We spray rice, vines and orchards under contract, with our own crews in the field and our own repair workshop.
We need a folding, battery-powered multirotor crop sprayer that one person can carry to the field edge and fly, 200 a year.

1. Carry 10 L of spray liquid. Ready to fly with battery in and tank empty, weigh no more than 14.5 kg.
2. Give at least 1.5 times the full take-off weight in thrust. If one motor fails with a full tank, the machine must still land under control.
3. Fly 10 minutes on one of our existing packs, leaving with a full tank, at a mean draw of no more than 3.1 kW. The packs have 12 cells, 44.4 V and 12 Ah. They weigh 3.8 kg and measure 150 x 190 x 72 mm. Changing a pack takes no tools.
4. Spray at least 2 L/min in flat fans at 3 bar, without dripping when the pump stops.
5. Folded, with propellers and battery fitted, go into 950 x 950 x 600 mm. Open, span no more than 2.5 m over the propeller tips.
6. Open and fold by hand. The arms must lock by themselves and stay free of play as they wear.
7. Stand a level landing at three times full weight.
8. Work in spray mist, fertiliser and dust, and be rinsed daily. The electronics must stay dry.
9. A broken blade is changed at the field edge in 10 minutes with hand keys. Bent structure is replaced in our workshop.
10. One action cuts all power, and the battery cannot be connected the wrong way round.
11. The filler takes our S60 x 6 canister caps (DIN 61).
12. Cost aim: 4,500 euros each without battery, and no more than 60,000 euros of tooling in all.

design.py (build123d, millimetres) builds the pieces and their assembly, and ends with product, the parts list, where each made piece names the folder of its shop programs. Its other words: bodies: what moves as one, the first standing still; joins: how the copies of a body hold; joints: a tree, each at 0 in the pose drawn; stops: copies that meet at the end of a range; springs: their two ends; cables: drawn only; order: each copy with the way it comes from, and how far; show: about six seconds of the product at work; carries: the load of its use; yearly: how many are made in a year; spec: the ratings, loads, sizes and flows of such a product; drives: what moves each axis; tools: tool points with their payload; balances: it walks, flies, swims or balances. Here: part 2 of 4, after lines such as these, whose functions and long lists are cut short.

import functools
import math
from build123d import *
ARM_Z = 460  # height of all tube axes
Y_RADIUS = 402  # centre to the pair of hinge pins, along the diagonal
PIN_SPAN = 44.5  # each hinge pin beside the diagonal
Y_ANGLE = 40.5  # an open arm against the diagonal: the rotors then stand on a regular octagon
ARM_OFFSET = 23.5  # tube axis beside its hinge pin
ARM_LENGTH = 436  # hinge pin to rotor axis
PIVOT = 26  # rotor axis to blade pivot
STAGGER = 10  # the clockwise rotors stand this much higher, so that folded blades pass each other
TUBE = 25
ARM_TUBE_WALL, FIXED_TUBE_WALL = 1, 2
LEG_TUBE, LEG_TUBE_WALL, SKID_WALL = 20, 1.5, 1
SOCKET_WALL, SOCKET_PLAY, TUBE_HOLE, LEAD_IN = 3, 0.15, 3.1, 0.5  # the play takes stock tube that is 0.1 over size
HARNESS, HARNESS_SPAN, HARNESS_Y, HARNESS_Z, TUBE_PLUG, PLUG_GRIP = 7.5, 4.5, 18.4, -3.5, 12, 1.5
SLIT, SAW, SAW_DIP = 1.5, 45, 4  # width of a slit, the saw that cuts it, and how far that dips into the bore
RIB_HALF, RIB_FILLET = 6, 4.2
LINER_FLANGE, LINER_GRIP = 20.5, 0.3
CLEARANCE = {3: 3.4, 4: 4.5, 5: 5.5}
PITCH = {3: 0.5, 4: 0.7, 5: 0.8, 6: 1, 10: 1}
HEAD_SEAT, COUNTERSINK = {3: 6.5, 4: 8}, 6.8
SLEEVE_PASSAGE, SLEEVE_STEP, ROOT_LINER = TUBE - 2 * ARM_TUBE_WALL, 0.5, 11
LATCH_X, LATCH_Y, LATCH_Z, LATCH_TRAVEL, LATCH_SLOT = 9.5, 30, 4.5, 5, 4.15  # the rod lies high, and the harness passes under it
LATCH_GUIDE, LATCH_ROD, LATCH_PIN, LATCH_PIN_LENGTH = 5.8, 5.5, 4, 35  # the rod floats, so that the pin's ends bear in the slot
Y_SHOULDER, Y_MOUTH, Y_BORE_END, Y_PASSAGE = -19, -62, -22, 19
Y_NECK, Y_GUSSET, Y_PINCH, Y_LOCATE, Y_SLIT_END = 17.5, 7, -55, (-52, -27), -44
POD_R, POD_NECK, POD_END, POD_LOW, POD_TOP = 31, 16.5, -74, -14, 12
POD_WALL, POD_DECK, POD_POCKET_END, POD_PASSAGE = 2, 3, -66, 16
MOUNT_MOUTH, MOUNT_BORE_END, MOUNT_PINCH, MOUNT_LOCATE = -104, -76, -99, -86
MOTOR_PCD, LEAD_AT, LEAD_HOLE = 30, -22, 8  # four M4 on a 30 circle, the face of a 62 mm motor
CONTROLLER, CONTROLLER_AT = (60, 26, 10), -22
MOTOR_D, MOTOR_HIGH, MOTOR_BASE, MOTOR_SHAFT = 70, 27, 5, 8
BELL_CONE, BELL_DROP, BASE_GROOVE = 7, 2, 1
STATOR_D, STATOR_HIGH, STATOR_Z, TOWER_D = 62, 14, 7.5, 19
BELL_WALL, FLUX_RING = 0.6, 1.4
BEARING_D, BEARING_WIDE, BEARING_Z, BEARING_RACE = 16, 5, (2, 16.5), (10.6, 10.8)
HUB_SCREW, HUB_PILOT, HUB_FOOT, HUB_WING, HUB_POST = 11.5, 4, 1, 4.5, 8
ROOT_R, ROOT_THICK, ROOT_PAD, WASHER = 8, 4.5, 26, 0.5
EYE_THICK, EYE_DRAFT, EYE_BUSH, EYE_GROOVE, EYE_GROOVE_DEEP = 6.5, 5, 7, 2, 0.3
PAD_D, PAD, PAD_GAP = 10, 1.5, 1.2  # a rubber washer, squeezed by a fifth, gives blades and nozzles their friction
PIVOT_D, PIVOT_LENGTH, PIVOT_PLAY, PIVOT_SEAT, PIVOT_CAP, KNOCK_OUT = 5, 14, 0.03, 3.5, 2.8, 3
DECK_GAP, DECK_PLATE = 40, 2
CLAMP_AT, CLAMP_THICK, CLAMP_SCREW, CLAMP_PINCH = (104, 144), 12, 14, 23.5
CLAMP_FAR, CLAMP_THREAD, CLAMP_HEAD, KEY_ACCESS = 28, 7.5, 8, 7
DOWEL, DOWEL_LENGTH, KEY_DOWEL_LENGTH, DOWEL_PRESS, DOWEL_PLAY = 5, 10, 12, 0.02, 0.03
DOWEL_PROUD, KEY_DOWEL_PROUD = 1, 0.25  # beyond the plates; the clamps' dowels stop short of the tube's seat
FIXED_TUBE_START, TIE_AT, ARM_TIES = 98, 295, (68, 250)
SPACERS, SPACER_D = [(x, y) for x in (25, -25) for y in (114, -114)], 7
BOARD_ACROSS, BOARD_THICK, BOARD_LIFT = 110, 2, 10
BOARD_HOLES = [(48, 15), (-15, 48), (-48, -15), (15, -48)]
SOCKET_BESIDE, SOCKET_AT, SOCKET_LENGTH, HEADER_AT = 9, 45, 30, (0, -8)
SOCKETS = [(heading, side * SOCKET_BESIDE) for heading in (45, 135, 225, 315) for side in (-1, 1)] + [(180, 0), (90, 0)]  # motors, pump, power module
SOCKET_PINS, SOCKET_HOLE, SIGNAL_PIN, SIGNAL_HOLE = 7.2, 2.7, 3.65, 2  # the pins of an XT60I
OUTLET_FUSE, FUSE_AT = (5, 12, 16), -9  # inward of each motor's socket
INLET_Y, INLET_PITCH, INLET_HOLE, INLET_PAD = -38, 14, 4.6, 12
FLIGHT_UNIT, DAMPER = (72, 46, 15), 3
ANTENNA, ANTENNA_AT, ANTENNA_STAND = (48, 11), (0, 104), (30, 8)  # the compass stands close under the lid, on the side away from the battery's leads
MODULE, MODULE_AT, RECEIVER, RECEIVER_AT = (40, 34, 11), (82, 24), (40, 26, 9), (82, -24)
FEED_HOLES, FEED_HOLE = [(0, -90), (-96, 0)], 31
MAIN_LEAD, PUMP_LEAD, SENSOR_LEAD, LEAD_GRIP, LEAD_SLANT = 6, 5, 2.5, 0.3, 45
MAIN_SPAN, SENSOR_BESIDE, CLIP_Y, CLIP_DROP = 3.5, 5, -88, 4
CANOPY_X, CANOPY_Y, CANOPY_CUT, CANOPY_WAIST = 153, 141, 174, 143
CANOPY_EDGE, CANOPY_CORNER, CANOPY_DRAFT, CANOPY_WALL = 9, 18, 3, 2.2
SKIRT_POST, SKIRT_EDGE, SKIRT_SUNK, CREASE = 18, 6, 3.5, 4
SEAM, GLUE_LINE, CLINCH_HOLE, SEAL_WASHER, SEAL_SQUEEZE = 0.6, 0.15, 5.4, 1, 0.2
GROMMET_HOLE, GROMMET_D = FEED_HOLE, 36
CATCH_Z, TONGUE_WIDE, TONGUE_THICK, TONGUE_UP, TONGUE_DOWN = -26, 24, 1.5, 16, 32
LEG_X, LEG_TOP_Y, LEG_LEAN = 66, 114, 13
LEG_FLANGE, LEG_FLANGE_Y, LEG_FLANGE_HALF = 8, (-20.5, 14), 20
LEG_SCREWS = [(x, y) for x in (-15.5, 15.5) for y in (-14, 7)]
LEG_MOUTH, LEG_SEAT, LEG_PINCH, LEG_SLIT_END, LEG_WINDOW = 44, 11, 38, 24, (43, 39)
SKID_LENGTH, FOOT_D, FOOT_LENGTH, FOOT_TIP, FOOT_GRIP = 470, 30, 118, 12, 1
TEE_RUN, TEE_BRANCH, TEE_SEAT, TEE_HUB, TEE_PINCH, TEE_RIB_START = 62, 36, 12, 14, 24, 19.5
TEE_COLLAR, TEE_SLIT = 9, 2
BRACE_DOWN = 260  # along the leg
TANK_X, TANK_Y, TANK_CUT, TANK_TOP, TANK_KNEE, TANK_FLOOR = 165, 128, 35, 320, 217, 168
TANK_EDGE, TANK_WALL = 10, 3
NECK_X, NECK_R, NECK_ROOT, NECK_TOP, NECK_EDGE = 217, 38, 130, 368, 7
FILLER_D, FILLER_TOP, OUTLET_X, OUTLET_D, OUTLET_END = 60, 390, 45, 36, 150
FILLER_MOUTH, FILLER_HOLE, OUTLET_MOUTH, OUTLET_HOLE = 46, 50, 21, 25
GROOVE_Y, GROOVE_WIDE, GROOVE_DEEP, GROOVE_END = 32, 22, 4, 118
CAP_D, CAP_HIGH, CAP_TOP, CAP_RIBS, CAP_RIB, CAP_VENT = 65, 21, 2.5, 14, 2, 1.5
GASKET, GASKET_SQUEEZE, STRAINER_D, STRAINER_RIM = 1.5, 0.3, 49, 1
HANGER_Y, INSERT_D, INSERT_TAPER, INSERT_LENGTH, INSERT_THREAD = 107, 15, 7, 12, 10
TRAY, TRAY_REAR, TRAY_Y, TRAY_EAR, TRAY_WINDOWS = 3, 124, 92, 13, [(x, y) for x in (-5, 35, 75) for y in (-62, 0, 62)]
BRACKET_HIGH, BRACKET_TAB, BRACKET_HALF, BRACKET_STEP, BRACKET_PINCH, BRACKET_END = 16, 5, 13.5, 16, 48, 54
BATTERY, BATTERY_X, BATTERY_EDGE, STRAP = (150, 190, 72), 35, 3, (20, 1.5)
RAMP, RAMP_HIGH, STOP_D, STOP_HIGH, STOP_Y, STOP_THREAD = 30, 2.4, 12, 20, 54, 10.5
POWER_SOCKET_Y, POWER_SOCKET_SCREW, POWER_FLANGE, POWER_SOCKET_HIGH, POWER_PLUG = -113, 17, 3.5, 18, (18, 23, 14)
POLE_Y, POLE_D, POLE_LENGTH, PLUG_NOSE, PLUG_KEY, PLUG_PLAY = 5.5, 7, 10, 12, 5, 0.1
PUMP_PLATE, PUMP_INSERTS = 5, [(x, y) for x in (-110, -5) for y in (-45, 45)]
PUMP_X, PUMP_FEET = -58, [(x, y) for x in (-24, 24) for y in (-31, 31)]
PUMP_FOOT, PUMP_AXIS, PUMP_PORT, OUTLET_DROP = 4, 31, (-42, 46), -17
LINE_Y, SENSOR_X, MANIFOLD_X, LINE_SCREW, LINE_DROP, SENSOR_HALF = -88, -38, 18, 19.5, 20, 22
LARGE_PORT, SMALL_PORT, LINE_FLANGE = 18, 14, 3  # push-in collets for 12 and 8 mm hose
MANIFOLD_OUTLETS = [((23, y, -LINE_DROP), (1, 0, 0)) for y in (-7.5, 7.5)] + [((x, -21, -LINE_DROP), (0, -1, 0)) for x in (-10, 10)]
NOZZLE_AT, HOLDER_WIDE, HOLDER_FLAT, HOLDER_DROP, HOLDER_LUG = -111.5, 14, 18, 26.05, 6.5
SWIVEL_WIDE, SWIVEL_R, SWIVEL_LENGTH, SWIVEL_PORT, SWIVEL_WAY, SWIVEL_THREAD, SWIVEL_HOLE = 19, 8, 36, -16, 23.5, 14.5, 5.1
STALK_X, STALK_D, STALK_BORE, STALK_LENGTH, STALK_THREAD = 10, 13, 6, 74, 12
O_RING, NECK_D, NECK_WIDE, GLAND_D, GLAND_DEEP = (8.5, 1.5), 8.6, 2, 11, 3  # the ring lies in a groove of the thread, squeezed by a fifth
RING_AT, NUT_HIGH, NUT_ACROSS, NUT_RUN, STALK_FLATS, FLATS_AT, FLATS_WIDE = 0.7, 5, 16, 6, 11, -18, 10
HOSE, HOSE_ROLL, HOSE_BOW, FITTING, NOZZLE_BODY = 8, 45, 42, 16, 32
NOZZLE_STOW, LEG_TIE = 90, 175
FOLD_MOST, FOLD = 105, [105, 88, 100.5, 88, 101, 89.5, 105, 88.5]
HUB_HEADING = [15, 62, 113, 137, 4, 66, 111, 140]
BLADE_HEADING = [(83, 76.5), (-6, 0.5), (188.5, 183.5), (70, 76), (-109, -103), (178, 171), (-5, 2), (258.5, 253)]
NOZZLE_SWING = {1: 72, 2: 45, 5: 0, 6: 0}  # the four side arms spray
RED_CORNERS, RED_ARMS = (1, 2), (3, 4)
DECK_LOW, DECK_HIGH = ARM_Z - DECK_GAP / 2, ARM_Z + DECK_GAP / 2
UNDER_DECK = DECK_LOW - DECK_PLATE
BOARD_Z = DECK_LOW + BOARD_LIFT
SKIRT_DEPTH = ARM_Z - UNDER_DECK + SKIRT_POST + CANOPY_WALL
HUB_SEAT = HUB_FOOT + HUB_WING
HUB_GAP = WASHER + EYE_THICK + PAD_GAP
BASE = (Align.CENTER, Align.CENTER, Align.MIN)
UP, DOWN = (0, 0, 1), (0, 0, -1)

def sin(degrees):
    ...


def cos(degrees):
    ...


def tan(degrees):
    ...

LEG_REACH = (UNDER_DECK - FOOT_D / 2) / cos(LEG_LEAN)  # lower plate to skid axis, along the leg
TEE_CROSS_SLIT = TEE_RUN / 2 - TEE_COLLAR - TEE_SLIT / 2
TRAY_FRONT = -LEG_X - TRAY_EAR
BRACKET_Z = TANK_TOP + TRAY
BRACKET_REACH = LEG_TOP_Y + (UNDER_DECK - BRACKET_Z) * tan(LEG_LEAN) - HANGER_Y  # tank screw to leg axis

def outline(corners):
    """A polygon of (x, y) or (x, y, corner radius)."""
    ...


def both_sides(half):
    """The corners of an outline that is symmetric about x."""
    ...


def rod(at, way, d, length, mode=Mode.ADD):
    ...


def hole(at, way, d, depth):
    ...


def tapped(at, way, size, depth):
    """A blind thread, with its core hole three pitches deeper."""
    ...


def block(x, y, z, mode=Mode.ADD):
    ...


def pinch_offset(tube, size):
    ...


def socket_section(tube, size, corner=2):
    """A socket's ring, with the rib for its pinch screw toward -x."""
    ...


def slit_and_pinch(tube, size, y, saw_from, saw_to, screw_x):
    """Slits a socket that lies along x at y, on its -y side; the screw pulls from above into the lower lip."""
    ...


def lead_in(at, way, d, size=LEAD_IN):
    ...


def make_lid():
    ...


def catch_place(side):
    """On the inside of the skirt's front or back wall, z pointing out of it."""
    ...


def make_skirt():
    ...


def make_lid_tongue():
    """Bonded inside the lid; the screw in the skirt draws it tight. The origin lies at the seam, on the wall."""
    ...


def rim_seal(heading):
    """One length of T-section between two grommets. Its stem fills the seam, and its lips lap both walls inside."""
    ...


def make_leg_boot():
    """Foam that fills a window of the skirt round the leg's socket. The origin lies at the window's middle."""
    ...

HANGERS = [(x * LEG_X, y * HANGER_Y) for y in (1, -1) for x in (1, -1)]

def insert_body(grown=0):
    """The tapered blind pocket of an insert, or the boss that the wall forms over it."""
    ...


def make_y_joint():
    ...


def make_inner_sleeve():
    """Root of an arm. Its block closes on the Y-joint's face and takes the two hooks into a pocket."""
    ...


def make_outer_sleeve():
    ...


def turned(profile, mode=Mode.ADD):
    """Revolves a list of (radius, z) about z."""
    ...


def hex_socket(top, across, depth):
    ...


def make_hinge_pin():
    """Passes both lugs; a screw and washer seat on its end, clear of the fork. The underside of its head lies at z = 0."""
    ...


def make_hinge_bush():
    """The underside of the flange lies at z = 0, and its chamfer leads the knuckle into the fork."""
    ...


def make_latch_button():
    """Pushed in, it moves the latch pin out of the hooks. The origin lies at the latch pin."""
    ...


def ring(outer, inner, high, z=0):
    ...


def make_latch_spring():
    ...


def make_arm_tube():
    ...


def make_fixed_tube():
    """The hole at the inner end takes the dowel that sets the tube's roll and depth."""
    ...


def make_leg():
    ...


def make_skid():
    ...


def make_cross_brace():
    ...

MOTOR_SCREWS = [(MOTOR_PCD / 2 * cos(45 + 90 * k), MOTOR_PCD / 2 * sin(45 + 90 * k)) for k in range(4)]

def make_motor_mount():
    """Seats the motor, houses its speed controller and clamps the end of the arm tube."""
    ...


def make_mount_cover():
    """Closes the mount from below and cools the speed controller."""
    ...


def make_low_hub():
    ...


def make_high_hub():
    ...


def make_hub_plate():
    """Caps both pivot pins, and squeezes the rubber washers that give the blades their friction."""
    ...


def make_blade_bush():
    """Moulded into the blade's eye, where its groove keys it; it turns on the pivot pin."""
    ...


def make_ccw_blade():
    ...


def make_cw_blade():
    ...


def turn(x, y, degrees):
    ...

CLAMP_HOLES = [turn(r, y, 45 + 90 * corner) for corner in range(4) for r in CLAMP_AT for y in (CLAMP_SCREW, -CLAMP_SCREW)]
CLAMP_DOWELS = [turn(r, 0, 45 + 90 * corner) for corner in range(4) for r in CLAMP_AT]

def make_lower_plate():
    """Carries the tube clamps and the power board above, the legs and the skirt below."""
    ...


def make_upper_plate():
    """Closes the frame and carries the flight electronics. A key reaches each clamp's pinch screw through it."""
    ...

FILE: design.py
def make_tube_clamp():
    """The tube runs along x. A dowel in each end locates the clamp and carries the arm's moment into the plates."""
    half, waist = DECK_GAP / 2, TUBE / 2 + SOCKET_WALL
    lip = CLAMP_SCREW + 4
    shape = [(CLAMP_FAR, CLAMP_HEAD, 2), (lip, CLAMP_HEAD, 3.1), (lip, half), (-lip, half), (-lip, half - CLAMP_THREAD - 2, 3), (-waist, 4, 6)]
    with BuildPart() as part:
        extrude(Plane.YZ * outline(both_sides(shape)), CLAMP_THICK / 2, both=True)
        hole((-CLAMP_THICK, 0, 0), (1, 0, 0), TUBE + SOCKET_PLAY, 2 * CLAMP_THICK)
        for side in (1, -1):
            lead_in((side * CLAMP_THICK / 2, 0, 0), (-side, 0, 0), TUBE + SOCKET_PLAY)
        hole((0, 0, -half), UP, DOWEL - DOWEL_PRESS, DECK_GAP)
        block((-CLAMP_THICK, CLAMP_THICK), (0, CLAMP_FAR), (-SLIT / 2, SLIT / 2), Mode.SUBTRACT)
        for y in (CLAMP_SCREW, -CLAMP_SCREW):
            tapped((0, y, half), DOWN, 3, CLAMP_THREAD)
            tapped((0, y, -half), UP, 3, CLAMP_THREAD)
        hole((0, CLAMP_PINCH, 0), UP, CLEARANCE[3], half)
        hole((0, CLAMP_PINCH, CLAMP_HEAD - 0.5), UP, HEAD_SEAT[3], half)
        hole((0, CLAMP_PINCH, 0), DOWN, 3, half)
    return part.part


def make_spacer():
    """Ties the two plates together between the legs."""
    r = SPACER_D / 2
    with BuildPart() as part:
        turned([(0, 0), (r - 0.3, 0), (r, 0.3), (r, DECK_GAP - 0.3), (r - 0.3, DECK_GAP), (0, DECK_GAP)])
        tapped((0, 0, 0), UP, 3, CLAMP_THREAD)
        tapped((0, 0, DECK_GAP), DOWN, 3, CLAMP_THREAD)
    return part.part


def make_power_board():
    """Shares the battery's current and the controller's signals out to motors and pump."""
    with BuildPart() as part:
        with BuildSketch():
            RegularPolygon(BOARD_ACROSS / 2, 8, major_radius=False, rotation=22.5)
            with Locations(BOARD_HOLES):
                Circle(1.6, mode=Mode.SUBTRACT)
            with Locations([(side * INLET_PITCH / 2, INLET_Y) for side in (1, -1)]):
                Circle(INLET_HOLE / 2, mode=Mode.SUBTRACT)
            with Locations([turn(SOCKET_AT, beside + side * SOCKET_PINS / 2, heading) for heading, beside in SOCKETS for side in (1, -1)]):
                Circle(SOCKET_HOLE / 2, mode=Mode.SUBTRACT)
            with Locations([turn(SOCKET_AT + SIGNAL_PIN, beside, heading) for heading, beside in SOCKETS]):
                Circle(SIGNAL_HOLE / 2, mode=Mode.SUBTRACT)
        extrude(amount=BOARD_THICK)
    return part.part


# ---- Landing gear
def make_leg_socket():
    """The leg runs along x, down from the lower plate, and y points outward."""
    lean = tan(LEG_LEAN)
    near, far = LEG_FLANGE_Y
    with BuildPart() as part:
        extrude(outline([(near * lean, near), (LEG_FLANGE, near), (LEG_FLANGE, far), (far * lean, far)]), LEG_FLANGE_HALF, both=True)
        extrude(Plane.YZ.offset(LEG_FLANGE) * socket_section(LEG_TUBE, 3), LEG_MOUTH - LEG_FLANGE, dir=(1, 0, 0))
        hole((LEG_MOUTH, 0, 0), (-1, 0, 0), LEG_TUBE + SOCKET_PLAY, LEG_MOUTH - LEG_SEAT)
        lead_in((LEG_MOUTH, 0, 0), (-1, 0, 0), LEG_TUBE + SOCKET_PLAY)
        for z, y in LEG_SCREWS:
            hole((y * sin(LEG_LEAN), y * cos(LEG_LEAN), z), (cos(LEG_LEAN), -sin(LEG_LEAN), 0), 3, 2 * LEG_FLANGE)
        slit_and_pinch(LEG_TUBE, 3, 0, LEG_MOUTH, LEG_SLIT_END, LEG_PINCH)
    return part.part


TEE_SCREWS = [(TEE_PINCH, side * pinch_offset(LEG_TUBE, 3)) for side in (1, -1)] + [(pinch_offset(LEG_TUBE, 3), side * (TEE_RUN - TEE_COLLAR) / 2) for side in (1, -1)]


def make_tee():
    """One tube ends in the branch along x, which two screws clamp. The other runs through along y, in a collar at each end that is slit free and has its own screw."""
    d = LEG_TUBE + 2 * SOCKET_WALL
    with BuildSketch() as lips:
        add(socket_section(LEG_TUBE, 3))
        add(socket_section(LEG_TUBE, 3).rotate(Axis.Z, 180))
    with BuildPart() as part:
        extrude(Plane.XZ * socket_section(LEG_TUBE, 3, corner=0).rotate(Axis.Z, 180), TEE_RUN / 2, both=True)
        rod((0, -TEE_HUB, 0), (0, 1, 0), d + 1, 2 * TEE_HUB)
        block((0, TEE_RIB_START), (-TEE_HUB, TEE_HUB), (-(d + 1) / 2, (d + 1) / 2))
        extrude(Plane.YZ.offset(TEE_RIB_START) * lips.sketch, TEE_BRANCH - TEE_RIB_START, dir=(1, 0, 0))
        hole((0, -TEE_RUN / 2, 0), (0, 1, 0), LEG_TUBE + SOCKET_PLAY, TEE_RUN)
        hole((TEE_BRANCH, 0, 0), (-1, 0, 0), LEG_TUBE + SOCKET_PLAY, TEE_BRANCH - TEE_SEAT)
        for at, way in (((TEE_BRANCH, 0, 0), (-1, 0, 0)), ((0, TEE_RUN / 2, 0), (0, -1, 0)), ((0, -TEE_RUN / 2, 0), (0, 1, 0))):
            lead_in(at, way, LEG_TUBE + SOCKET_PLAY)
        block((0, TEE_BRANCH), (-TEE_RUN, TEE_RUN), (-TEE_SLIT / 2, TEE_SLIT / 2), Mode.SUBTRACT)
        for y in (TEE_CROSS_SLIT, -TEE_CROSS_SLIT):
            block((0, TEE_BRANCH), (y - TEE_SLIT / 2, y + TEE_SLIT / 2), (-d, d), Mode.SUBTRACT)
        for at in TEE_SCREWS:
            hole((*at, 0), UP, CLEARANCE[3], d)
            hole((*at, RIB_HALF - 0.5), UP, HEAD_SEAT[3], d)
            hole((*at, 0), DOWN, 3, d)
    return part.part


def make_skid_foot():
    """A foam sleeve with a tapered, closed end; its mouth lies at z = 0."""
    r, bore, deep = FOOT_D / 2, (LEG_TUBE - FOOT_GRIP) / 2, FOOT_LENGTH - FOOT_TIP
    with BuildPart() as part:
        turned([(bore, 0), (r, 0, 2), (r, deep - 8, 10), (r - 9, FOOT_LENGTH, 2), (0, FOOT_LENGTH), (0, deep), (bore, deep)])
    return part.part


def bracket_mouth(grown):
    """The leg's slanted seat where it meets the bracket's underside."""
    r = (LEG_TUBE + SOCKET_PLAY) / 2
    with BuildSketch() as sketch:
        with Locations((0, BRACKET_REACH)):
            Ellipse(r + grown, r / cos(LEG_LEAN) + grown)
    return sketch.sketch.face()


def make_tank_bracket():
    """Clamps a leg and reaches over the tank's top. The origin lies at the tank screw, y points outward."""
    shape = [(BRACKET_HALF, -9, 9), (BRACKET_HALF, BRACKET_PINCH - 6, 10), (RIB_HALF + 1, BRACKET_END, 3)]
    lean = (0, -sin(LEG_LEAN), cos(LEG_LEAN))
    with BuildPart() as part:
        extrude(outline(shape + [(-x, y, radius) for x, y, radius in reversed(shape)]), BRACKET_HIGH)
        block((-BRACKET_END, BRACKET_END), (-BRACKET_END, BRACKET_STEP), (BRACKET_TAB, BRACKET_HIGH), Mode.SUBTRACT)
        hole(Vector(0, BRACKET_REACH, 0) - Vector(lean) * 5, lean, LEG_TUBE + SOCKET_PLAY, 2 * BRACKET_HIGH)
        loft([Pos(0, 0, LEAD_IN - grown) * bracket_mouth(grown) for grown in (LEAD_IN, -1)], mode=Mode.SUBTRACT)
        hole((0, 0, 0), UP, CLEARANCE[5], BRACKET_TAB)
        block((-SLIT / 2, SLIT / 2), (BRACKET_REACH, BRACKET_END), (0, BRACKET_HIGH), Mode.SUBTRACT)
        at = (BRACKET_PINCH, BRACKET_HIGH / 2)
        hole((0, *at), (1, 0, 0), CLEARANCE[3], BRACKET_HALF)
        hole((RIB_HALF - 0.5, *at), (1, 0, 0), HEAD_SEAT[3], BRACKET_HALF)
        hole((0, *at), (-1, 0, 0), 3, BRACKET_HALF)
    return part.part


# ---- On and under the tank
STRAP_SLOTS = [(BATTERY_X + x * (BATTERY[0] + STRAP[1]) / 2, y * GROOVE_Y) for x in (1, -1) for y in (1, -1)]
POWER_SOCKET_HOLES = [(x * POWER_SOCKET_SCREW, POWER_SOCKET_Y) for x in (1, -1)]
BATTERY_STOPS = [(BATTERY_X + (BATTERY[0] + STOP_D) / 2, y) for y in (STOP_Y, -STOP_Y)]
LINE_HOLES = [(x, LINE_Y + side * LINE_SCREW) for x in (SENSOR_X, MANIFOLD_X) for side in (1, -1)]
PUMP_HOLES = [(PUMP_X + x, y) for x, y in PUMP_FEET]


def tray_plan():
    tip, tongue, right = HANGER_Y + 11, POWER_SOCKET_SCREW + 7, LEG_X + TRAY_EAR
    side = [(TRAY_REAR, 66, 10), (right, TRAY_Y + 6, 6), (right, tip, 8), (LEG_X - TRAY_EAR, tip, 8), (LEG_X - TRAY_EAR, TRAY_Y, 6),
            (TRAY_EAR - LEG_X, TRAY_Y, 6), (TRAY_EAR - LEG_X, tip, 8), (TRAY_FRONT, tip, 8)]
    corners = both_sides(side)
    end = POWER_SOCKET_Y - 14
    return outline(corners[:11] + [(-tongue, -TRAY_Y, 6), (-tongue, end, 8), (tongue, end, 8), (tongue, -TRAY_Y, 6)] + corners[11:])


def make_battery_tray():
    """Clamped between the tank's inserts and the brackets, it also ties the legs together. The battery slides up its ramp, between the brackets and against two stops."""
    with BuildPart() as part:
        with BuildSketch():
            add(tray_plan())
            with Locations(HANGERS):
                Circle(CLEARANCE[5] / 2, mode=Mode.SUBTRACT)
            with Locations(TRAY_WINDOWS):
                RectangleRounded(30, 36, 8, mode=Mode.SUBTRACT)
            with Locations(STRAP_SLOTS):
                SlotOverall(STRAP[0] + 6, 4, rotation=90, mode=Mode.SUBTRACT)
        extrude(amount=TRAY)
        ramp = outline([(TRAY_FRONT, TRAY - RAMP_HIGH), (TRAY_FRONT + RAMP_HIGH / tan(RAMP), TRAY), (TRAY_FRONT, TRAY)])
        extrude(Plane.XZ * ramp, TANK_Y, both=True, mode=Mode.SUBTRACT)
        with Locations([Plane((*at, 0), z_dir=DOWN) for at in POWER_SOCKET_HOLES + BATTERY_STOPS]):
            CounterSinkHole(CLEARANCE[3] / 2, COUNTERSINK / 2, TRAY, 90)
    return part.part


def make_battery_stop():
    """Ends the battery's way, clear of the rear strap slots."""
    r = STOP_D / 2
    with BuildPart() as part:
        turned([(0, 0), (r - 0.3, 0), (r, 0.3), (r, STOP_HIGH - 1), (r - 1, STOP_HIGH), (0, STOP_HIGH)])
        tapped((0, 0, 0), UP, 3, STOP_THREAD)
    return part.part


def make_pump_plate():
    """Carries pump, flow sensor and manifold under the tank."""
    (front, low), (rear, high) = PUMP_INSERTS[0], PUMP_INSERTS[-1]
    edge, far = LINE_Y - LINE_SCREW - 7, MANIFOLD_X + 8
    with BuildPart() as part:
        with BuildSketch():
            add(outline([(rear + 9, high + 9, 8), (front - 9, high + 9, 8), (front - 9, low - 9, 8), (SENSOR_X - 8, low - 9, 6), (SENSOR_X - 8, edge, 6),
                         (far, edge, 6), (far, low - 14, 6), (rear + 9, low + 5, 10)]))
            with Locations((PUMP_X, 0)):
                RectangleRounded(96, 46, 10, mode=Mode.SUBTRACT)
            with Locations(((SENSOR_X + MANIFOLD_X) / 2, LINE_Y + 3)):
                RectangleRounded(42, 32, 8, mode=Mode.SUBTRACT)
            for places, d in ((PUMP_INSERTS, CLEARANCE[5]), (PUMP_HOLES, 4), (LINE_HOLES, 3)):
                with Locations(places):
                    Circle(d / 2, mode=Mode.SUBTRACT)
        extrude(amount=PUMP_PLATE)
    return part.part


def make_nozzle_holder():
    """Clamps the arm tube, along x. The swivel turns on its lug and stops on its flat underside."""
    with BuildSketch() as shape:
        add(socket_section(TUBE, 3))
        with Locations((0, -HOLDER_DROP / 2)):
            Rectangle(2 * SWIVEL_R, HOLDER_DROP)
        fillet([v for v in shape.vertices() if abs(abs(v.X) - SWIVEL_R) < 0.01 and v.Y > -HOLDER_FLAT], RIB_FILLET)
        with Locations((0, -HOLDER_DROP)):
            Circle(SWIVEL_R)
            Circle(SWIVEL_HOLE / 2, mode=Mode.SUBTRACT)
        Circle((TUBE + SOCKET_PLAY) / 2, mode=Mode.SUBTRACT)
    with BuildPart() as part:
        extrude(Plane.YZ * shape.sketch, HOLDER_WIDE / 2, both=True)
        block((HOLDER_LUG - HOLDER_WIDE / 2, HOLDER_WIDE), (-TUBE, TUBE), (-HOLDER_FLAT, -2 * HOLDER_DROP), Mode.SUBTRACT)
        for side in (1, -1):
            lead_in((side * HOLDER_WIDE / 2, 0, 0), (-side, 0, 0), TUBE + SOCKET_PLAY)
        slit_and_pinch(TUBE, 3, 0, 0, 0, 0)
    return part.part


def make_nozzle_swivel():
    """Folds up beside the arm for transport. The hose enters at its side and the stalk screws in from below."""
    r, foot = SWIVEL_R, (STALK_X, 0, -SWIVEL_LENGTH)
    with BuildPart() as part:
        extrude(Plane.YZ * outline([(-r, -SWIVEL_LENGTH), (r, -SWIVEL_LENGTH), (r, r, r), (-r, r)]), SWIVEL_WIDE)
        hole((0, 0, 0), (1, 0, 0), SWIVEL_HOLE, SWIVEL_WIDE)
        hole(foot, UP, GLAND_D, GLAND_DEEP)
        lead_in(foot, UP, GLAND_D)
        hole(foot, UP, 10, SWIVEL_THREAD)
        hole(foot, UP, 10 - PITCH[10], SWIVEL_WAY)
        hole((0, 0, SWIVEL_PORT), (1, 0, 0), 6, STALK_X - 2.5)
    return part.part


def make_nozzle_stalk():
    """A pipe with M10 x 1 at both ends; the swivel's foot lies at z = 0. It is turned until the fan lies across the line of flight, and its nut locks it there."""
    r, bore, neck, ring_top = STALK_D / 2, STALK_BORE / 2, NECK_D / 2, RING_AT + NECK_WIDE
    tip = [(bore, STALK_THREAD), (neck, STALK_THREAD), (5, STALK_THREAD - 0.7)]
    upper = [(5, ring_top), (neck, ring_top), (neck, RING_AT), (5, RING_AT), (5, -NUT_RUN), (neck, -NUT_RUN), (neck, -NUT_RUN - NECK_WIDE), (r, -NUT_RUN - NECK_WIDE)]
    lower = [(5, NECK_WIDE), (neck, NECK_WIDE), (neck, 0), (r, 0)]
    with BuildPart() as part:
        turned(tip + upper + [(x, -STALK_LENGTH - z) for x, z in reversed(tip + lower)])
        for side in (1, -1):
            block((-r, r), (side * STALK_FLATS / 2, side * STALK_D), (FLATS_AT - FLATS_WIDE / 2, FLATS_AT + FLATS_WIDE / 2), Mode.SUBTRACT)
    return part.part


def make_cap_gasket():
    """Seals the filler cap on the neck's lip, and keeps the strainer down."""
    return ring(FILLER_D - 0.5, FILLER_MOUTH, GASKET)


# ---- Standard parts and bought units
def cap_screw(d, length):
    head = {3: 5.5, 4: 7}[d] / 2
    with BuildPart() as part:
        turned([(0, d), (head - 0.3, d), (head, d - 0.3), (head, 0), (d / 2, 0), (d / 2, 0.4 - length), (d / 2 - 0.4, -length), (0, -length)])
        hex_socket(d, {3: 2.5, 4: 3}[d], 0.55 * d)
    return part.part


def button_screw(d, length):
    head, high = 0.95 * d, 0.55 * d
    with BuildPart() as part:
        turned([(0, high), (0.45 * d, high), (0.85 * d, 0.4 * high), (head, 0.15 * high), (head, 0), (d / 2, 0), (d / 2, 0.4 - length), (d / 2 - 0.4, -length), (0, -length)])
        hex_socket(high, {3: 2, 4: 2.5, 5: 3}[d], 0.35 * d)
    return part.part


def sunk_screw(d, length):
    head = 1.12 * d
    with BuildPart() as part:
        turned([(0, 0), (head, 0), (d / 2, d / 2 - head), (d / 2, 0.3 - length), (d / 2 - 0.3, -length), (0, -length)])
        hex_socket(0, 2, 1.1)
    return part.part


def lock_nut(d):
    across, nut, high = {3: (5.5, 2.4, 4), 5: (8, 4.7, 6.2)}[d]
    with BuildPart() as part:
        with BuildSketch():
            RegularPolygon(across / 2, 6, major_radius=False)
        extrude(amount=nut)
        turned([(0, nut), (0.47 * across, nut), (0.47 * across, high, 0.6), (0, high)])
        hole((0, 0, 0), UP, d, high)
    return part.part


def make_aiming_nut():
    flat = NUT_ACROSS / 2
    with BuildPart() as part:
        with BuildSketch():
            RegularPolygon(flat, 6, major_radius=False)
        extrude(amount=NUT_HIGH)
        turned([(5, 0), (flat - 0.1, 0), (flat + 1.5, 1.2), (flat + 1.5, NUT_HIGH - 1.2), (flat - 0.1, NUT_HIGH), (5, NUT_HIGH)], Mode.INTERSECT)
    return part.part


def make_o_ring():
    with BuildPart() as part:
        Torus(sum(O_RING) / 2, O_RING[1] / 2)
    return part.part


def cable_bush(d, length):
    """Lines the leads' way out of a tube's seat; its flange stands on z = 0."""
    with BuildPart() as part:
        turned([(d / 2 - 1.2, 1), (LINER_FLANGE / 2, 1), (LINER_FLANGE / 2, 0), ((d + LINER_GRIP) / 2, 0), ((d + LINER_GRIP) / 2, -length), (d / 2 - 1.2, -length)])
    return part.part


def dowel(d, length):
    r, lead = d / 2, d / 10
    with BuildPart() as part:
        turned([(0, 0), (r - lead, 0), (r, lead), (r, length - lead), (r - lead, length), (0, length)])
    return part.part


def make_motor_base():
    """The motor's red foot, with the tower for its two bearings."""
    with BuildPart() as part:
        rod((0, 0, 0), UP, MOTOR_D, MOTOR_BASE)
        chamfer(part.edges().group_by(Axis.Z)[0], 0.8)
        r, middle = MOTOR_D / 2, MOTOR_BASE / 2
        turned([(r, middle), (r, middle + BASE_GROOVE), (r - BASE_GROOVE / 2, middle + BASE_GROOVE / 2)], Mode.SUBTRACT)
        rod((0, 0, 0), UP, TOWER_D, BEARING_Z[1] + BEARING_WIDE)
        hole((0, 0, 0), UP, BEARING_D - 2, MOTOR_HIGH)
        hole((0, 0, 0), UP, BEARING_D, BEARING_Z[0] + BEARING_WIDE)
        hole((0, 0, BEARING_Z[1]), UP, BEARING_D, BEARING_WIDE)
        for at in MOTOR_SCREWS:
            hole((*at, 0), UP, 4, MOTOR_BASE)
        hole((LEAD_AT, 0, 0), UP, LEAD_HOLE, MOTOR_BASE)
    return part.part


def make_motor_stator():
    """Twenty-four wound teeth on a hub."""
    with BuildPart() as part:
        with BuildSketch(Plane.XY.offset(STATOR_Z)):
            Circle(STATOR_D / 2 - 10)
            with PolarLocations(STATOR_D / 2 - 5.5, 24):
                Rectangle(10.6, 4.6)
        extrude(amount=STATOR_HIGH)
        hole((0, 0, STATOR_Z + STATOR_HIGH / 2), UP, STATOR_D - 26, STATOR_HIGH)
        hole((0, 0, 0), UP, TOWER_D, MOTOR_HIGH)
    return part.part


def make_motor_bell():
    """Bell, shaft and the pilot for the hub, drawn as one"""
    r, shaft, rim = MOTOR_D / 2, MOTOR_SHAFT / 2, MOTOR_BASE + 0.6
    race, seat = BEARING_RACE[0] / 2, BEARING_Z[1] + BEARING_WIDE
    with BuildPart() as part:
        turned([(0, MOTOR_HIGH + 3), (HUB_PILOT / 2 - 0.02, MOTOR_HIGH + 3), (HUB_PILOT / 2 - 0.02, MOTOR_HIGH), (r - BELL_CONE, MOTOR_HIGH), (r, MOTOR_HIGH - BELL_DROP), (r, rim), (r - BELL_WALL, rim),
                (r - BELL_WALL, MOTOR_HIGH - 3), (17, MOTOR_HIGH - 3), (15, seat + 0.5), (race, seat + 0.5), (race, seat), (shaft, seat), (shaft, BEARING_Z[0]), (race, BEARING_Z[0]), (race, 0.8), (0, 0.8)])
        for side in (1, -1):
            hole((side * HUB_SCREW, 0, seat), UP, 3, MOTOR_HIGH)
    return part.part


def make_magnet_ring():
    """Twenty-eight magnets in their flux ring."""
    with BuildPart() as part:
        with BuildSketch(Plane.XY.offset(STATOR_Z)):
            Circle(MOTOR_D / 2 - BELL_WALL)
            Circle(MOTOR_D / 2 - BELL_WALL - FLUX_RING, mode=Mode.SUBTRACT)
            with PolarLocations(STATOR_D / 2 + 1.4, 28):
                Rectangle(1.8, 5.6)
        extrude(amount=STATOR_HIGH)
    return part.part


def box_unit(size, radius=3):
    with BuildPart() as part:
        with BuildSketch():
            RectangleRounded(size[0], size[1], radius)
        extrude(amount=size[2])
        chamfer(part.edges().group_by(Axis.Z)[-1], min(1, size[2] / 4))
    return part.part


def make_antenna():
    with BuildPart() as part:
        turned([(0, 0), (ANTENNA[0] / 2, 0), (ANTENNA[0] / 2, ANTENNA[1], 5), (0, ANTENNA[1])])
    return part.part


def make_battery():
    """Its edges are rounded, and a handle on its front pulls it out."""
    front, high = -BATTERY[0] / 2, 0.45 * BATTERY[2]
    with BuildPart() as part:
        with BuildSketch():
            RectangleRounded(*BATTERY[:2], 8)
        extrude(amount=BATTERY[2])
        fillet(part.edges().filter_by(Plane.XY), BATTERY_EDGE)
        with BuildSketch(Plane.XY.offset(high)):
            with Locations((front, 0)):
                RectangleRounded(52, 40, 8)
                RectangleRounded(44, 34, 5, mode=Mode.SUBTRACT)
        extrude(amount=6, both=True)
    return part.part


def hex_post(length, stud):
    """Tapped at z = 0; at the top it has a stud, or is tapped too."""
    with BuildPart() as part:
        with BuildSketch():
            RegularPolygon(2.75, 6, major_radius=False)
        extrude(amount=length)
        hole((0, 0, 0), UP, 3, 7 if stud else length)
        if stud:
            rod((0, 0, length), UP, 3, stud)
    return part.part

def make_board_socket():
    """An XT60I socket with its keyed plug in it, facing +x; the solder pins lie at the origin."""
    with BuildPart() as part:
        section = outline([(-7.8, 0), (7.8, 0), (7.8, 5.5), (5.3, 8), (-7.8, 8)])
        extrude(Plane.YZ.offset(-2) * section, SOCKET_LENGTH, dir=(1, 0, 0))
        block((13.6, 14.4), (-8, 8), (7.4, 8), Mode.SUBTRACT)
    return part.part


def make_grommet():
    """Its groove takes the canopy's wall, whose outside lies at z = 0."""
    r, seat, rim = TUBE / 2, GROMMET_HOLE / 2, GROMMET_D / 2
    inside = -CANOPY_WALL - 0.8
    with BuildPart() as part:
        turned([(r, 2), (rim, 2, 1.2), (rim, 0), (seat, 0), (seat, inside), (rim, inside), (rim, inside - 2, 1.2), (r, inside - 2)])
    return part.part


def feed_grommet(leads, slant=0):
    """A blind grommet for the skirt's floor, its inside toward +z, pierced to grip each lead (x, diameter)."""
    with BuildPart() as part:
        add(make_grommet().rotate(Axis.X, 180))
        rod((0, 0, 0), UP, TUBE, CANOPY_WALL)
        along = Vector(0, sin(slant), cos(slant))
        for x, d in leads:
            hole(Vector(x, 0, 0) - along * d, along, d - LEAD_GRIP, 2 * d + 2 * CANOPY_WALL)
    return part.part


def make_tube_plug():
    """Closes a fixed tube's inner end round its two harnesses; its flange stands on z = 0."""
    with BuildPart() as part:
        rod((0, 0, 0), UP, TUBE, 2)
        rod((0, 0, 0), DOWN, TUBE - 2 * FIXED_TUBE_WALL + PLUG_GRIP, TUBE_PLUG)
        for y in (HARNESS_SPAN, -HARNESS_SPAN):
            hole((0, y, 2), DOWN, HARNESS, TUBE_PLUG + 2)
    return part.part


def make_lead_clip():
    """Holds the leads of pump and flow sensor up against the skirt, which lies at z = 0."""
    with BuildPart() as part:
        block((-9, 9), (-5, 5), (-1, 0))
        block((-4, SENSOR_BESIDE + 3), (-2, 2), (-CLIP_DROP - 4, 0))
        for x, d in ((0, PUMP_LEAD), (SENSOR_BESIDE, SENSOR_LEAD)):
            hole((x, -5, -CLIP_DROP), (0, 1, 0), d, 10)
    return part.part


def cable_tie(d):
    """Round a tube along x and the hose or leads that lie under it."""
    r, loop, drop = d / 2, HOSE / 2 + 0.2, (d + HOSE) / 2 + 0.2
    with BuildSketch() as inner:
        Circle(r)
        with Locations((0, -drop)):
            Circle(loop)
        reach = (r - loop) / drop
        across = math.sqrt(1 - reach**2)
        touch = [(r * across, -r * reach), (loop * across, -drop - loop * reach)]
        add(outline(touch + [(-x, y) for x, y in reversed(touch)]))
    with BuildPart() as part:
        extrude(Plane.YZ * offset(inner.sketch, 0.9, mode=Mode.PRIVATE), 1.5, both=True)
        extrude(Plane.YZ * inner.sketch, 1.5, both=True, mode=Mode.SUBTRACT)
    return part.part


def make_clinch_nut():
    with BuildPart() as part:
        turned([(2, 2), (3.95, 2), (3.95, 0), (CLINCH_HOLE / 2, 0), (CLINCH_HOLE / 2, -0.9), (2, -0.9)])
    return part.part


def make_tank_insert():
    """A blind plug of the tank's own plastic round a stainless nut, which is drawn in one with it. Its face lies at z = 0."""
    with BuildPart() as part:
        add(insert_body())
        hole((0, 0, 0), UP, 5, INSERT_THREAD)
    return part.part


def tank_neck(d, mouth, spigot, high, recess=None):
    """A threaded neck that is spun into a hole of the tank until it welds; its seat lies at z = 0."""
    with BuildPart() as part:
        turned([(mouth / 2, high), (d / 2 - 1, high), (d / 2, high - 1), (d / 2, 0), (spigot / 2, 0), (spigot / 2, -TANK_WALL), (mouth / 2, -TANK_WALL)])
        if recess:
            hole((0, 0, high), DOWN, *recess)
    return part.part


def make_filler_cap():
    """A canister cap to DIN 61, S60 x 6. The origin lies on the inside of its top, where a pin hole vents the tank."""
    rim, r = CAP_TOP - CAP_HIGH, CAP_D / 2
    with BuildPart() as part:
        turned([(CAP_VENT / 2, 0), (FILLER_D / 2, 0), (FILLER_D / 2, rim), (r, rim), (r, CAP_TOP, 1), (CAP_VENT / 2, CAP_TOP)])
        with Locations((0, 0, rim)):
            with PolarLocations(r - 0.2, CAP_RIBS):
                Cone(CAP_RIB, 0.7 * CAP_RIB, CAP_HIGH - 1.5, align=BASE)
    return part.part


def make_strainer():
    """A mesh basket that hangs in the filler by its rim."""
    r = FILLER_MOUTH / 2 - 0.3
    with BuildPart() as part:
        turned([(STRAINER_D / 2, 0), (STRAINER_D / 2, STRAINER_RIM), (r - 1, STRAINER_RIM), (r - 4, -29), (0, -29), (0, -30), (r - 3, -30), (r, 0)])
    return part.part


def make_outlet_cap():
    """Screws on the tank's spout, whose end lies at z = 0; its elbow points to +y."""
    with BuildPart() as part:
        rod((0, 0, -3), UP, OUTLET_D + 6, 16)
        hole((0, 0, 0), UP, OUTLET_D, 13)
        rod((0, 0, 0), DOWN, LARGE_PORT + 1, 27)
        rod((0, 0, OUTLET_DROP), (0, 1, 0), LARGE_PORT, 26)
        hole((0, 0, 0), DOWN, 9, 4.5 - OUTLET_DROP)
        hole((0, 0, OUTLET_DROP), (0, 1, 0), 8.5, 26)
    return part.part


def make_pump_body():
    """Foot, valve head, pressure switch and motor case. It hangs from z = 0."""
    with BuildPart() as part:
        with BuildSketch():
            RectangleRounded(62, 74, 6)
        extrude(amount=-PUMP_FOOT)
        with BuildSketch(Plane.YZ.offset(-52)):
            with Locations((0, -PUMP_AXIS)):
                RectangleRounded(52, 2 * (PUMP_AXIS - PUMP_FOOT) + 1, 9)
        extrude(amount=44)
        block((-66, -52), (-14, 14), (-PUMP_AXIS - 14, 14 - PUMP_AXIS))
        rod((-8, 0, -PUMP_AXIS), (1, 0, 0), 50, 56)
        rod((PUMP_PORT[0], -PUMP_PORT[1], -PUMP_AXIS), (0, 1, 0), LARGE_PORT, 2 * PUMP_PORT[1])
        for side in (1, -1):
            hole((PUMP_PORT[0], side * PUMP_PORT[1], -PUMP_AXIS), (0, -side, 0), 8, 24)
        hole((-30, 0, -PUMP_AXIS), (1, 0, 0), 26, 16)
        hole((-14, 0, -PUMP_AXIS), (1, 0, 0), 6.1, 62)
        hole((4, 0, -PUMP_AXIS), (1, 0, 0), 29, 34)
        for at in PUMP_FEET:
            hole((*at, 0), DOWN, CLEARANCE[4], PUMP_FOOT)
    return part.part


def make_pump_rotor():
    """Shaft and magnets, with the eccentric that works the diaphragm."""
    with BuildPart() as part:
        rod((-28, 0, 0), (1, 0, 0), 6, 73.9)
        rod((4.1, 0, 0), (1, 0, 0), 28, 33.8)
        rod((-26, 0, 1.5), (1, 0, 0), 19, 7)
    return part.part


def line_flange():
    with BuildSketch() as sketch:
        SlotCenterToCenter(2 * LINE_SCREW, 10, rotation=90)
        with Locations((0, LINE_SCREW), (0, -LINE_SCREW)):
            Circle(CLEARANCE[3] / 2, mode=Mode.SUBTRACT)
    extrude(sketch.sketch, -LINE_FLANGE)


def make_flow_sensor():
    """Meters the liquid between pump and manifold."""
    with BuildPart() as part:
        line_flange()
        rod((0, 0, 0), DOWN, 22, LINE_DROP + 10)
        rod((-SENSOR_HALF, 0, -LINE_DROP), (1, 0, 0), LARGE_PORT, 2 * SENSOR_HALF)
        hole((-SENSOR_HALF, 0, -LINE_DROP), (1, 0, 0), 8, 2 * SENSOR_HALF)
    return part.part


def make_manifold():
    """One push-in inlet at -x; two outlets at +x and two at -y."""
    with BuildPart() as part:
        line_flange()
        block((-17.5, 17.5), (-15, 15), (0, -LINE_DROP - 10))
        rod((-22, 0, -LINE_DROP), (1, 0, 0), LARGE_PORT, 6)
        hole((-22, 0, -LINE_DROP), (1, 0, 0), 8, 35)
        for at, way in MANIFOLD_OUTLETS:
            rod(at, -Vector(way), SMALL_PORT, 8)
            hole(at, -Vector(way), 5, 20)
    return part.part


def make_hose_fitting():
    with BuildPart() as part:
        turned([(2, -5), (3, -5), (3, 0), (6, 0), (6, FITTING - 3), (4.8, FITTING - 3), (4.8, FITTING - 1.5), (6.2, FITTING - 1.5), (6.2, FITTING), (HOSE / 2, FITTING), (HOSE / 2, 4), (2, 4)])
    return part.part


def make_nozzle_body():
    """Screws on the stalk; the side dome holds the anti-drip diaphragm."""
    with BuildPart() as part:
        rod((0, 0, 0), DOWN, 16, NOZZLE_BODY)
        rod((0, 0, -16), (-1, 0, 0), 13, 14)
        rod((-14, 0, -16), (-1, 0, 0), 20, 12)
        hole((0, 0, 0), DOWN, GLAND_D, GLAND_DEEP)
        lead_in((0, 0, 0), DOWN, GLAND_D)
        hole((0, 0, 0), DOWN, 10, STALK_THREAD + 1)
        hole((0, 0, 0), DOWN, 5, NOZZLE_BODY)
    return part.part


def make_nozzle_cap():
    """Bayonet cap with the flat-fan tip."""
    with BuildPart() as part:
        turned([(8, 5), (11, 5), (11, -7, 2), (6, -10), (4, -15, 2), (0.6, -15), (0.6, -12), (2.5, -10), (2.5, 0), (8, 0)])
        for side in (1, -1):
            block((side * 9, side * 15), (-1.2, 1.2), (-6, 5))
    return part.part


def plug_nose(grown):
    """Two cut corners key the connector, so that it mates one way round only."""
    x, y = POWER_PLUG[0] / 2 + grown, POWER_PLUG[1] / 2 + grown
    return outline([(x, -y, 1), (x, y - PLUG_KEY, 1), (x - PLUG_KEY, y, 1), (PLUG_KEY - x, y, 1), (-x, y - PLUG_KEY, 1), (-x, -y, 1)])


def make_power_socket():
    """The aircraft's half, which is dead when parted, has the pins, sunk in a keyed shroud."""
    with BuildPart() as part:
        with BuildSketch():
            SlotCenterToCenter(2 * POWER_SOCKET_SCREW, 11)
            with Locations((POWER_SOCKET_SCREW, 0), (-POWER_SOCKET_SCREW, 0)):
                Circle(CLEARANCE[3] / 2, mode=Mode.SUBTRACT)
        extrude(amount=POWER_FLANGE)
        with BuildSketch():
            RectangleRounded(22, 27, 3)
        extrude(amount=POWER_SOCKET_HIGH)
        floor = POWER_SOCKET_HIGH - PLUG_NOSE
        extrude(Pos(0, 0, floor) * plug_nose(0), PLUG_NOSE, dir=UP, mode=Mode.SUBTRACT)
        for side in (1, -1):
            rod((0, side * POLE_Y, floor), UP, POLE_D, POLE_LENGTH)
    return part.part


def make_power_plug():
    """Ends the battery's leads. Its live contacts are sleeves, sunk in the keyed nose."""
    with BuildPart() as part:
        add(box_unit(POWER_PLUG))
        extrude(plug_nose(-PLUG_PLAY), PLUG_NOSE, dir=DOWN)
        for side in (1, -1):
            hole((0, side * POLE_Y, -PLUG_NOSE), UP, POLE_D, POLE_LENGTH + 1)
            lead_in((0, side * POLE_Y, -PLUG_NOSE), UP, POLE_D)
    return part.part


def make_battery_strap():
    """Round battery and tray, in the plane of x and z; the tray's top lies at z = 0."""
    wide, thick = STRAP
    with BuildPart() as part:
        for grown, mode in ((thick, Mode.ADD), (0, Mode.SUBTRACT)):
            with BuildSketch(Plane.XZ):
                with Locations((0, (BATTERY[2] - TRAY) / 2)):
                    RectangleRounded(BATTERY[0] + 2 * grown, BATTERY[2] + TRAY + 2 * grown, 0.5 + grown)
            extrude(amount=wide / 2, both=True, mode=mode)
    return part.part


# ---- Places
CORNERS, ARMS = range(4), range(8)
SPRAYERS = list(NOZZLE_SWING)
HAND = [1, -1] * 4  # 1: an inner arm, whose tube lies at +y of its hinge pin


def point(place, x=0, y=0, z=0):
    return [round(v, 3) for v in (place * Pos(x, y, z)).position]


def way(place, x=0, y=0, z=0):
    return [round(v, 5) for v in ((place * Pos(x, y, z)).position - place.position).normalized()]


def facing(at, direction):
    return Location(Plane(origin=at, z_dir=direction))


FLIP = Rot(180, 0, 0)
diagonal = [Rot(0, 0, 45 + 90 * c) * Pos(0, 0, ARM_Z) for c in CORNERS]
y_joint = [place * Pos(Y_RADIUS, 0, 0) for place in diagonal]
hinge = [y_joint[k // 2] * Pos(0, -HAND[k] * PIN_SPAN, 0) for k in ARMS]
arm = [hinge[k] * Rot(0, 0, -HAND[k] * (Y_ANGLE + FOLD[k])) for k in ARMS]
arm_axis = [arm[k] * Pos(0, HAND[k] * ARM_OFFSET, 0) for k in ARMS]
latch = [arm[k] * Pos(LATCH_X, HAND[k] * LATCH_Y, LATCH_Z) * Rot(-90 * HAND[k], 0, 0) for k in ARMS]
mount = [place * Pos(ARM_LENGTH, 0, 0) for place in arm_axis]
motor = [place * Pos(0, 0, POD_TOP) for place in mount]
rotor = [Pos(motor[k].position) * Rot(0, 0, HUB_HEADING[k]) for k in ARMS]
hub_top = [rotor[k] * Pos(0, 0, MOTOR_HIGH + HUB_SEAT + HUB_GAP + STAGGER * (HAND[k] > 0)) for k in ARMS]
BLADE_FOLD = [[(BLADE_HEADING[k][j] - HUB_HEADING[k] - 180 * j + 180) % 360 - 180 for j in (0, 1)] for k in ARMS]
pivot = [[hub_top[k] * Rot(0, 0, 180 * j) * Pos(PIVOT, 0, WASHER + EYE_THICK / 2 - HUB_GAP) for j in (0, 1)] for k in ARMS]
holder = {k: mount[k] * Pos(NOZZLE_AT, 0, 0) for k in SPRAYERS}
swivel = {k: holder[k] * Pos(HOLDER_LUG + WASHER - HOLDER_WIDE / 2, 0, -HOLDER_DROP) * Rot(NOZZLE_SWING[k], 0, 0) for k in SPRAYERS}
nozzle = {k: swivel[k] * Pos(STALK_X, 0, -SWIVEL_LENGTH - STALK_LENGTH) for k in SPRAYERS}
clamp = [diagonal[c] * Pos(r, 0, 0) * Rot(0, 0, 180 * (c % 2 == 0)) for c in CORNERS for r in CLAMP_AT]
board_socket = [Rot(0, 0, heading) * Pos(SOCKET_AT, beside, BOARD_Z + BOARD_THICK) for heading, beside in SOCKETS]
catch = [Pos(0, 0, ARM_Z) * catch_place(side) for side in (1, -1)]
LEGS = [(heading, side) for heading in (0, 180) for side in (1, -1)]
leg = [Rot(0, 0, heading) * Location(Plane((side * LEG_X, LEG_TOP_Y, UNDER_DECK), (0, sin(LEG_LEAN), -cos(LEG_LEAN)), (1, 0, 0))) for heading, side in LEGS]
bracket = [Rot(0, 0, heading) * Pos(side * LEG_X, HANGER_Y, BRACKET_Z) for heading, side in LEGS]
skid_tee = [place * Location(Plane((LEG_REACH, 0, 0), (-1, 0, 0), (0, 1, 0))) for place in leg]
brace_tee = [place * Location(Plane((BRACE_DOWN, 0, 0), (0, 0, -side), (0, 1, 0))) for place, (_, side) in zip(leg, LEGS)]
skid = [Rot(0, 0, heading) * Pos(0, LEG_TOP_Y + LEG_REACH * sin(LEG_LEAN), FOOT_D / 2) for heading in (0, 180)]
PUMP_Z = TANK_FLOOR - PUMP_PLATE
pump, sensor, manifold = Pos(PUMP_X, 0, PUMP_Z), Pos(SENSOR_X, LINE_Y, PUMP_Z), Pos(MANIFOLD_X, LINE_Y, PUMP_Z)
outlet, filler = Pos(OUTLET_X, 0, OUTLET_END), Pos(NECK_X, 0, FILLER_TOP)
battery, power_socket = Pos(BATTERY_X, 0, BRACKET_Z), Pos(0, POWER_SOCKET_Y, BRACKET_Z)
TOP_DECK, SKIRT_FLOOR = DECK_HIGH + DECK_PLATE, ARM_Z - SKIRT_DEPTH
main_feed, pump_feed = Pos(*FEED_HOLES[0], SKIRT_FLOOR), Pos(*FEED_HOLES[1], SKIRT_FLOOR + SKIRT_SUNK)
lead_clip = Pos(FEED_HOLES[1][0], CLIP_Y, SKIRT_FLOOR)
tie = [diagonal[c] * Pos(TIE_AT, 0, 0) for c in CORNERS] + [arm_axis[k] * Pos(x, 0, 0) * Rot(-HOSE_ROLL * HAND[k], 0, 0) for k in SPRAYERS for x in ARM_TIES]
leg_tie = leg[2] * Pos(LEG_TIE, 0, 0) * FLIP
PINCH_SEAT = RIB_HALF - 0.5

if __name__ == "__main__":
    m3x4, m3x5, m3x6, m3x8, m4x8, m5x12, m5x16, m5x35 = (button_screw(*size) for size in ((3, 4), (3, 5), (3, 6), (3, 8), (4, 8), (5, 12), (5, 16), (5, 35)))
    c3x6, c3x12, c3x16, c3x22, c3x32, c4x8, c4x12 = (cap_screw(*size) for size in ((3, 6), (3, 12), (3, 16), (3, 22), (3, 32), (4, 8), (4, 12)))
    y_body, inner_sleeve, outer_sleeve, motor_mount = make_y_joint(), make_inner_sleeve(), make_outer_sleeve(), make_motor_mount()
    tube_clamp, fixed_tube, grommet, spacer, socket = make_tube_clamp(), make_fixed_tube(), make_grommet(), make_spacer(), make_board_socket()
    standoff, post, tongue, clinch_nut = hex_post(BOARD_LIFT, 0), hex_post(SKIRT_POST, 8), make_lid_tongue(), make_clinch_nut()
    outlet_fuse = box_unit(OUTLET_FUSE, 1.5)
    long_liner, short_liner = cable_bush(Y_PASSAGE, -Y_BORE_END), cable_bush(POD_PASSAGE, POD_POCKET_END - MOUNT_BORE_END)
    sunk_m3x12, m3_nut, m5_nut, m3_washer, pad = sunk_screw(3, 12), lock_nut(3), lock_nut(5), ring(7, 3.2, WASHER), ring(PAD_D, PIVOT_D + 0.2, PAD, (PAD_GAP - PAD) / 2)
    root_liner = ring(SLEEVE_PASSAGE + LINER_GRIP, SLEEVE_PASSAGE - 2, ROOT_LINER)
    seal_washer, skirt_washer = ring(8, 4, SEAL_WASHER), ring(7, 3, SEAL_WASHER)
    hinge_pin, bush, button, latch_pin, spring = make_hinge_pin(), make_hinge_bush(), make_latch_button(), dowel(LATCH_PIN, LATCH_PIN_LENGTH), make_latch_spring()
    arm_tube, cover, controller = make_arm_tube(), make_mount_cover(), box_unit(CONTROLLER)
    motor_base, stator, bell, magnets = make_motor_base(), make_motor_stator(), make_motor_bell(), make_magnet_ring()
    outer_race, inner_race = ring(BEARING_D, BEARING_RACE[1], BEARING_WIDE), ring(BEARING_RACE[0], MOTOR_SHAFT, BEARING_WIDE)
    high_hub, low_hub, hub_plate, pivot_pin, washer = make_high_hub(), make_low_hub(), make_hub_plate(), dowel(PIVOT_D, PIVOT_LENGTH), ring(2 * ROOT_R - 1, PIVOT_D + 0.2, WASHER)
    cw_blade, ccw_blade = make_cw_blade(), make_ccw_blade()
    leg_socket, leg_tube, tee, skid_tube, brace, foot = make_leg_socket(), make_leg(), make_tee(), make_skid(), make_cross_brace(), make_skid_foot()
    tank_bracket, insert, strap, hose_tie = make_tank_bracket(), make_tank_insert(), make_battery_strap(), cable_tie(TUBE)
    nozzle_holder, nozzle_swivel, stalk = make_nozzle_holder(), make_nozzle_swivel(), make_nozzle_stalk()
    fitting, nozzle_body, nozzle_cap, o_ring = make_hose_fitting(), make_nozzle_body(), make_nozzle_cap(), make_o_ring()
    clamp_dowel, key_dowel, tube_plug, boot = dowel(DOWEL, DOWEL_LENGTH), dowel(DOWEL, KEY_DOWEL_LENGTH), make_tube_plug(), make_leg_boot()
    end_seal, side_seal, blade_bush, battery_stop, aiming_nut = rim_seal(0), rim_seal(90), make_blade_bush(), make_battery_stop(), make_aiming_nut()
    inner_arms, outer_arms = ARMS[0::2], ARMS[1::2]
    assembly = Compound(children=[
        Pos(0, 0, UNDER_DECK) * make_lower_plate(),  # Lower plate-1
        Pos(0, 0, DECK_HIGH) * make_upper_plate(),  # Upper plate-1
        *[place * tube_clamp for place in clamp],  # Tube clamp
        *[place * Pos(0, CLAMP_PINCH, CLAMP_HEAD - 0.5) * c3x16 for place in clamp],  # Clamp screw
        *[Pos(*at, UNDER_DECK - DOWEL_PROUD) * clamp_dowel for at in CLAMP_DOWELS],  # Clamp dowel
        *[Pos(*at, TOP_DECK + DOWEL_PROUD) * FLIP * clamp_dowel for at in CLAMP_DOWELS[1::2]],  # Clamp dowel
        *[Pos(*at, TOP_DECK + KEY_DOWEL_PROUD) * FLIP * key_dowel for at in CLAMP_DOWELS[0::2]],  # Tube dowel
        *[Pos(*at, UNDER_DECK) * FLIP * m3x8 for at in CLAMP_HOLES],  # Plate screw
        *[Pos(*at, TOP_DECK) * m3x8 for at in CLAMP_HOLES + SPACERS],  # Plate screw
        *[Pos(*at, DECK_LOW) * spacer for at in SPACERS],  # Spacer
        *[Pos(*at, UNDER_DECK - SKIRT_POST) * post for at in SPACERS],  # Skirt post
        Pos(0, 0, ARM_Z) * make_skirt(),  # Skirt-1
        *[Pos(*at, SKIRT_FLOOR) * FLIP * skirt_washer for at in SPACERS],  # Skirt washer
        *[Pos(*at, SKIRT_FLOOR - SEAL_WASHER + SEAL_SQUEEZE) * FLIP * m3x8 for at in SPACERS],  # Skirt screw
        Pos(0, 0, ARM_Z) * make_lid(),  # Lid-1
        *[Rot(0, 0, heading) * Pos(0, 0, ARM_Z) * end_seal for heading in (0, 180)],  # End seal
        *[Rot(0, 0, heading) * Pos(0, 0, ARM_Z) * side_seal for heading in (0, 180)],  # Side seal
        *[Rot(0, 0, heading) * Pos(CANOPY_WAIST - CANOPY_WALL - GLUE_LINE, 0, ARM_Z) * tongue for heading in (0, 180)],  # Lid tongue
        *[place * Pos(GLUE_LINE * sin(CANOPY_DRAFT), 0, -TONGUE_THICK - GLUE_LINE * cos(CANOPY_DRAFT)) * FLIP * clinch_nut for place in catch],  # Clinch nut
        *[place * Pos(0, 0, CANOPY_WALL) * seal_washer for place in catch],  # Sealing washer
        *[place * Pos(0, 0, CANOPY_WALL + SEAL_WASHER - SEAL_SQUEEZE) * m4x8 for place in catch],  # Lid screw
        *[Pos(*at, DECK_LOW) * standoff for at in BOARD_HOLES],  # Board standoff
        *[Pos(*at, UNDER_DECK) * FLIP * m3x6 for at in BOARD_HOLES],  # Board screw
        *[Pos(*at, BOARD_Z + BOARD_THICK) * m3x6 for at in BOARD_HOLES],  # Board screw
        Pos(0, 0, BOARD_Z) * make_power_board(),  # Power board-1
        *[place * socket for place in board_socket],  # Board socket
        *[board_socket[k] * Pos(FUSE_AT, 0, 0) * outlet_fuse for k in ARMS],  # Outlet fuse
        Pos(0, 0, TOP_DECK) * box_unit((*FLIGHT_UNIT[:2], DAMPER)),  # Damping pad-1
        Pos(0, 0, TOP_DECK + DAMPER) * box_unit(FLIGHT_UNIT),  # Flight controller-1
        Pos(*MODULE_AT, TOP_DECK) * box_unit(MODULE),  # Power module-1
        Pos(*RECEIVER_AT, TOP_DECK) * box_unit(RECEIVER),  # Receiver-1
        Pos(*ANTENNA_AT, TOP_DECK) * ring(ANTENNA_STAND[0], ANTENNA_STAND[0] / 3, ANTENNA_STAND[1]),  # Antenna stand-1
        Pos(*ANTENNA_AT, TOP_DECK + ANTENNA_STAND[1]) * make_antenna(),  # Satellite antenna-1
        *[place * Pos(FIXED_TUBE_START, 0, 0) * fixed_tube for place in diagonal],  # Fixed tube
        *[place * facing((CANOPY_CUT, 0, 0), (1, 0, 0)) * grommet for place in diagonal],  # Grommet
        main_feed * feed_grommet([(side * MAIN_SPAN, MAIN_LEAD) for side in (1, -1)]),  # Main grommet-1
        pump_feed * feed_grommet([(0, PUMP_LEAD), (SENSOR_BESIDE, SENSOR_LEAD)], LEAD_SLANT),  # Pump grommet-1
        lead_clip * make_lead_clip(),  # Lead clip-1
        *[place * Pos(FIXED_TUBE_START, 0, 0) * Rot(0, -90, 0) * tube_plug for place in diagonal],  # Tube plug
        *[place * facing((Y_BORE_END, 0, 0), (-1, 0, 0)) * long_liner for place in y_joint],  # Y cable bush
        *[place * facing((MOUNT_BORE_END, 0, 0), (-1, 0, 0)) * short_liner for place in mount],  # Mount cable bush
        *[y_joint[c] * y_body for c in CORNERS if c in RED_CORNERS],  # Y joint red
        *[y_joint[c] * y_body for c in CORNERS if c not in RED_CORNERS],  # Y joint black
        *[place * Pos(Y_PINCH, -pinch_offset(TUBE, 4), PINCH_SEAT) * c4x12 for place in y_joint],  # Y pinch screw
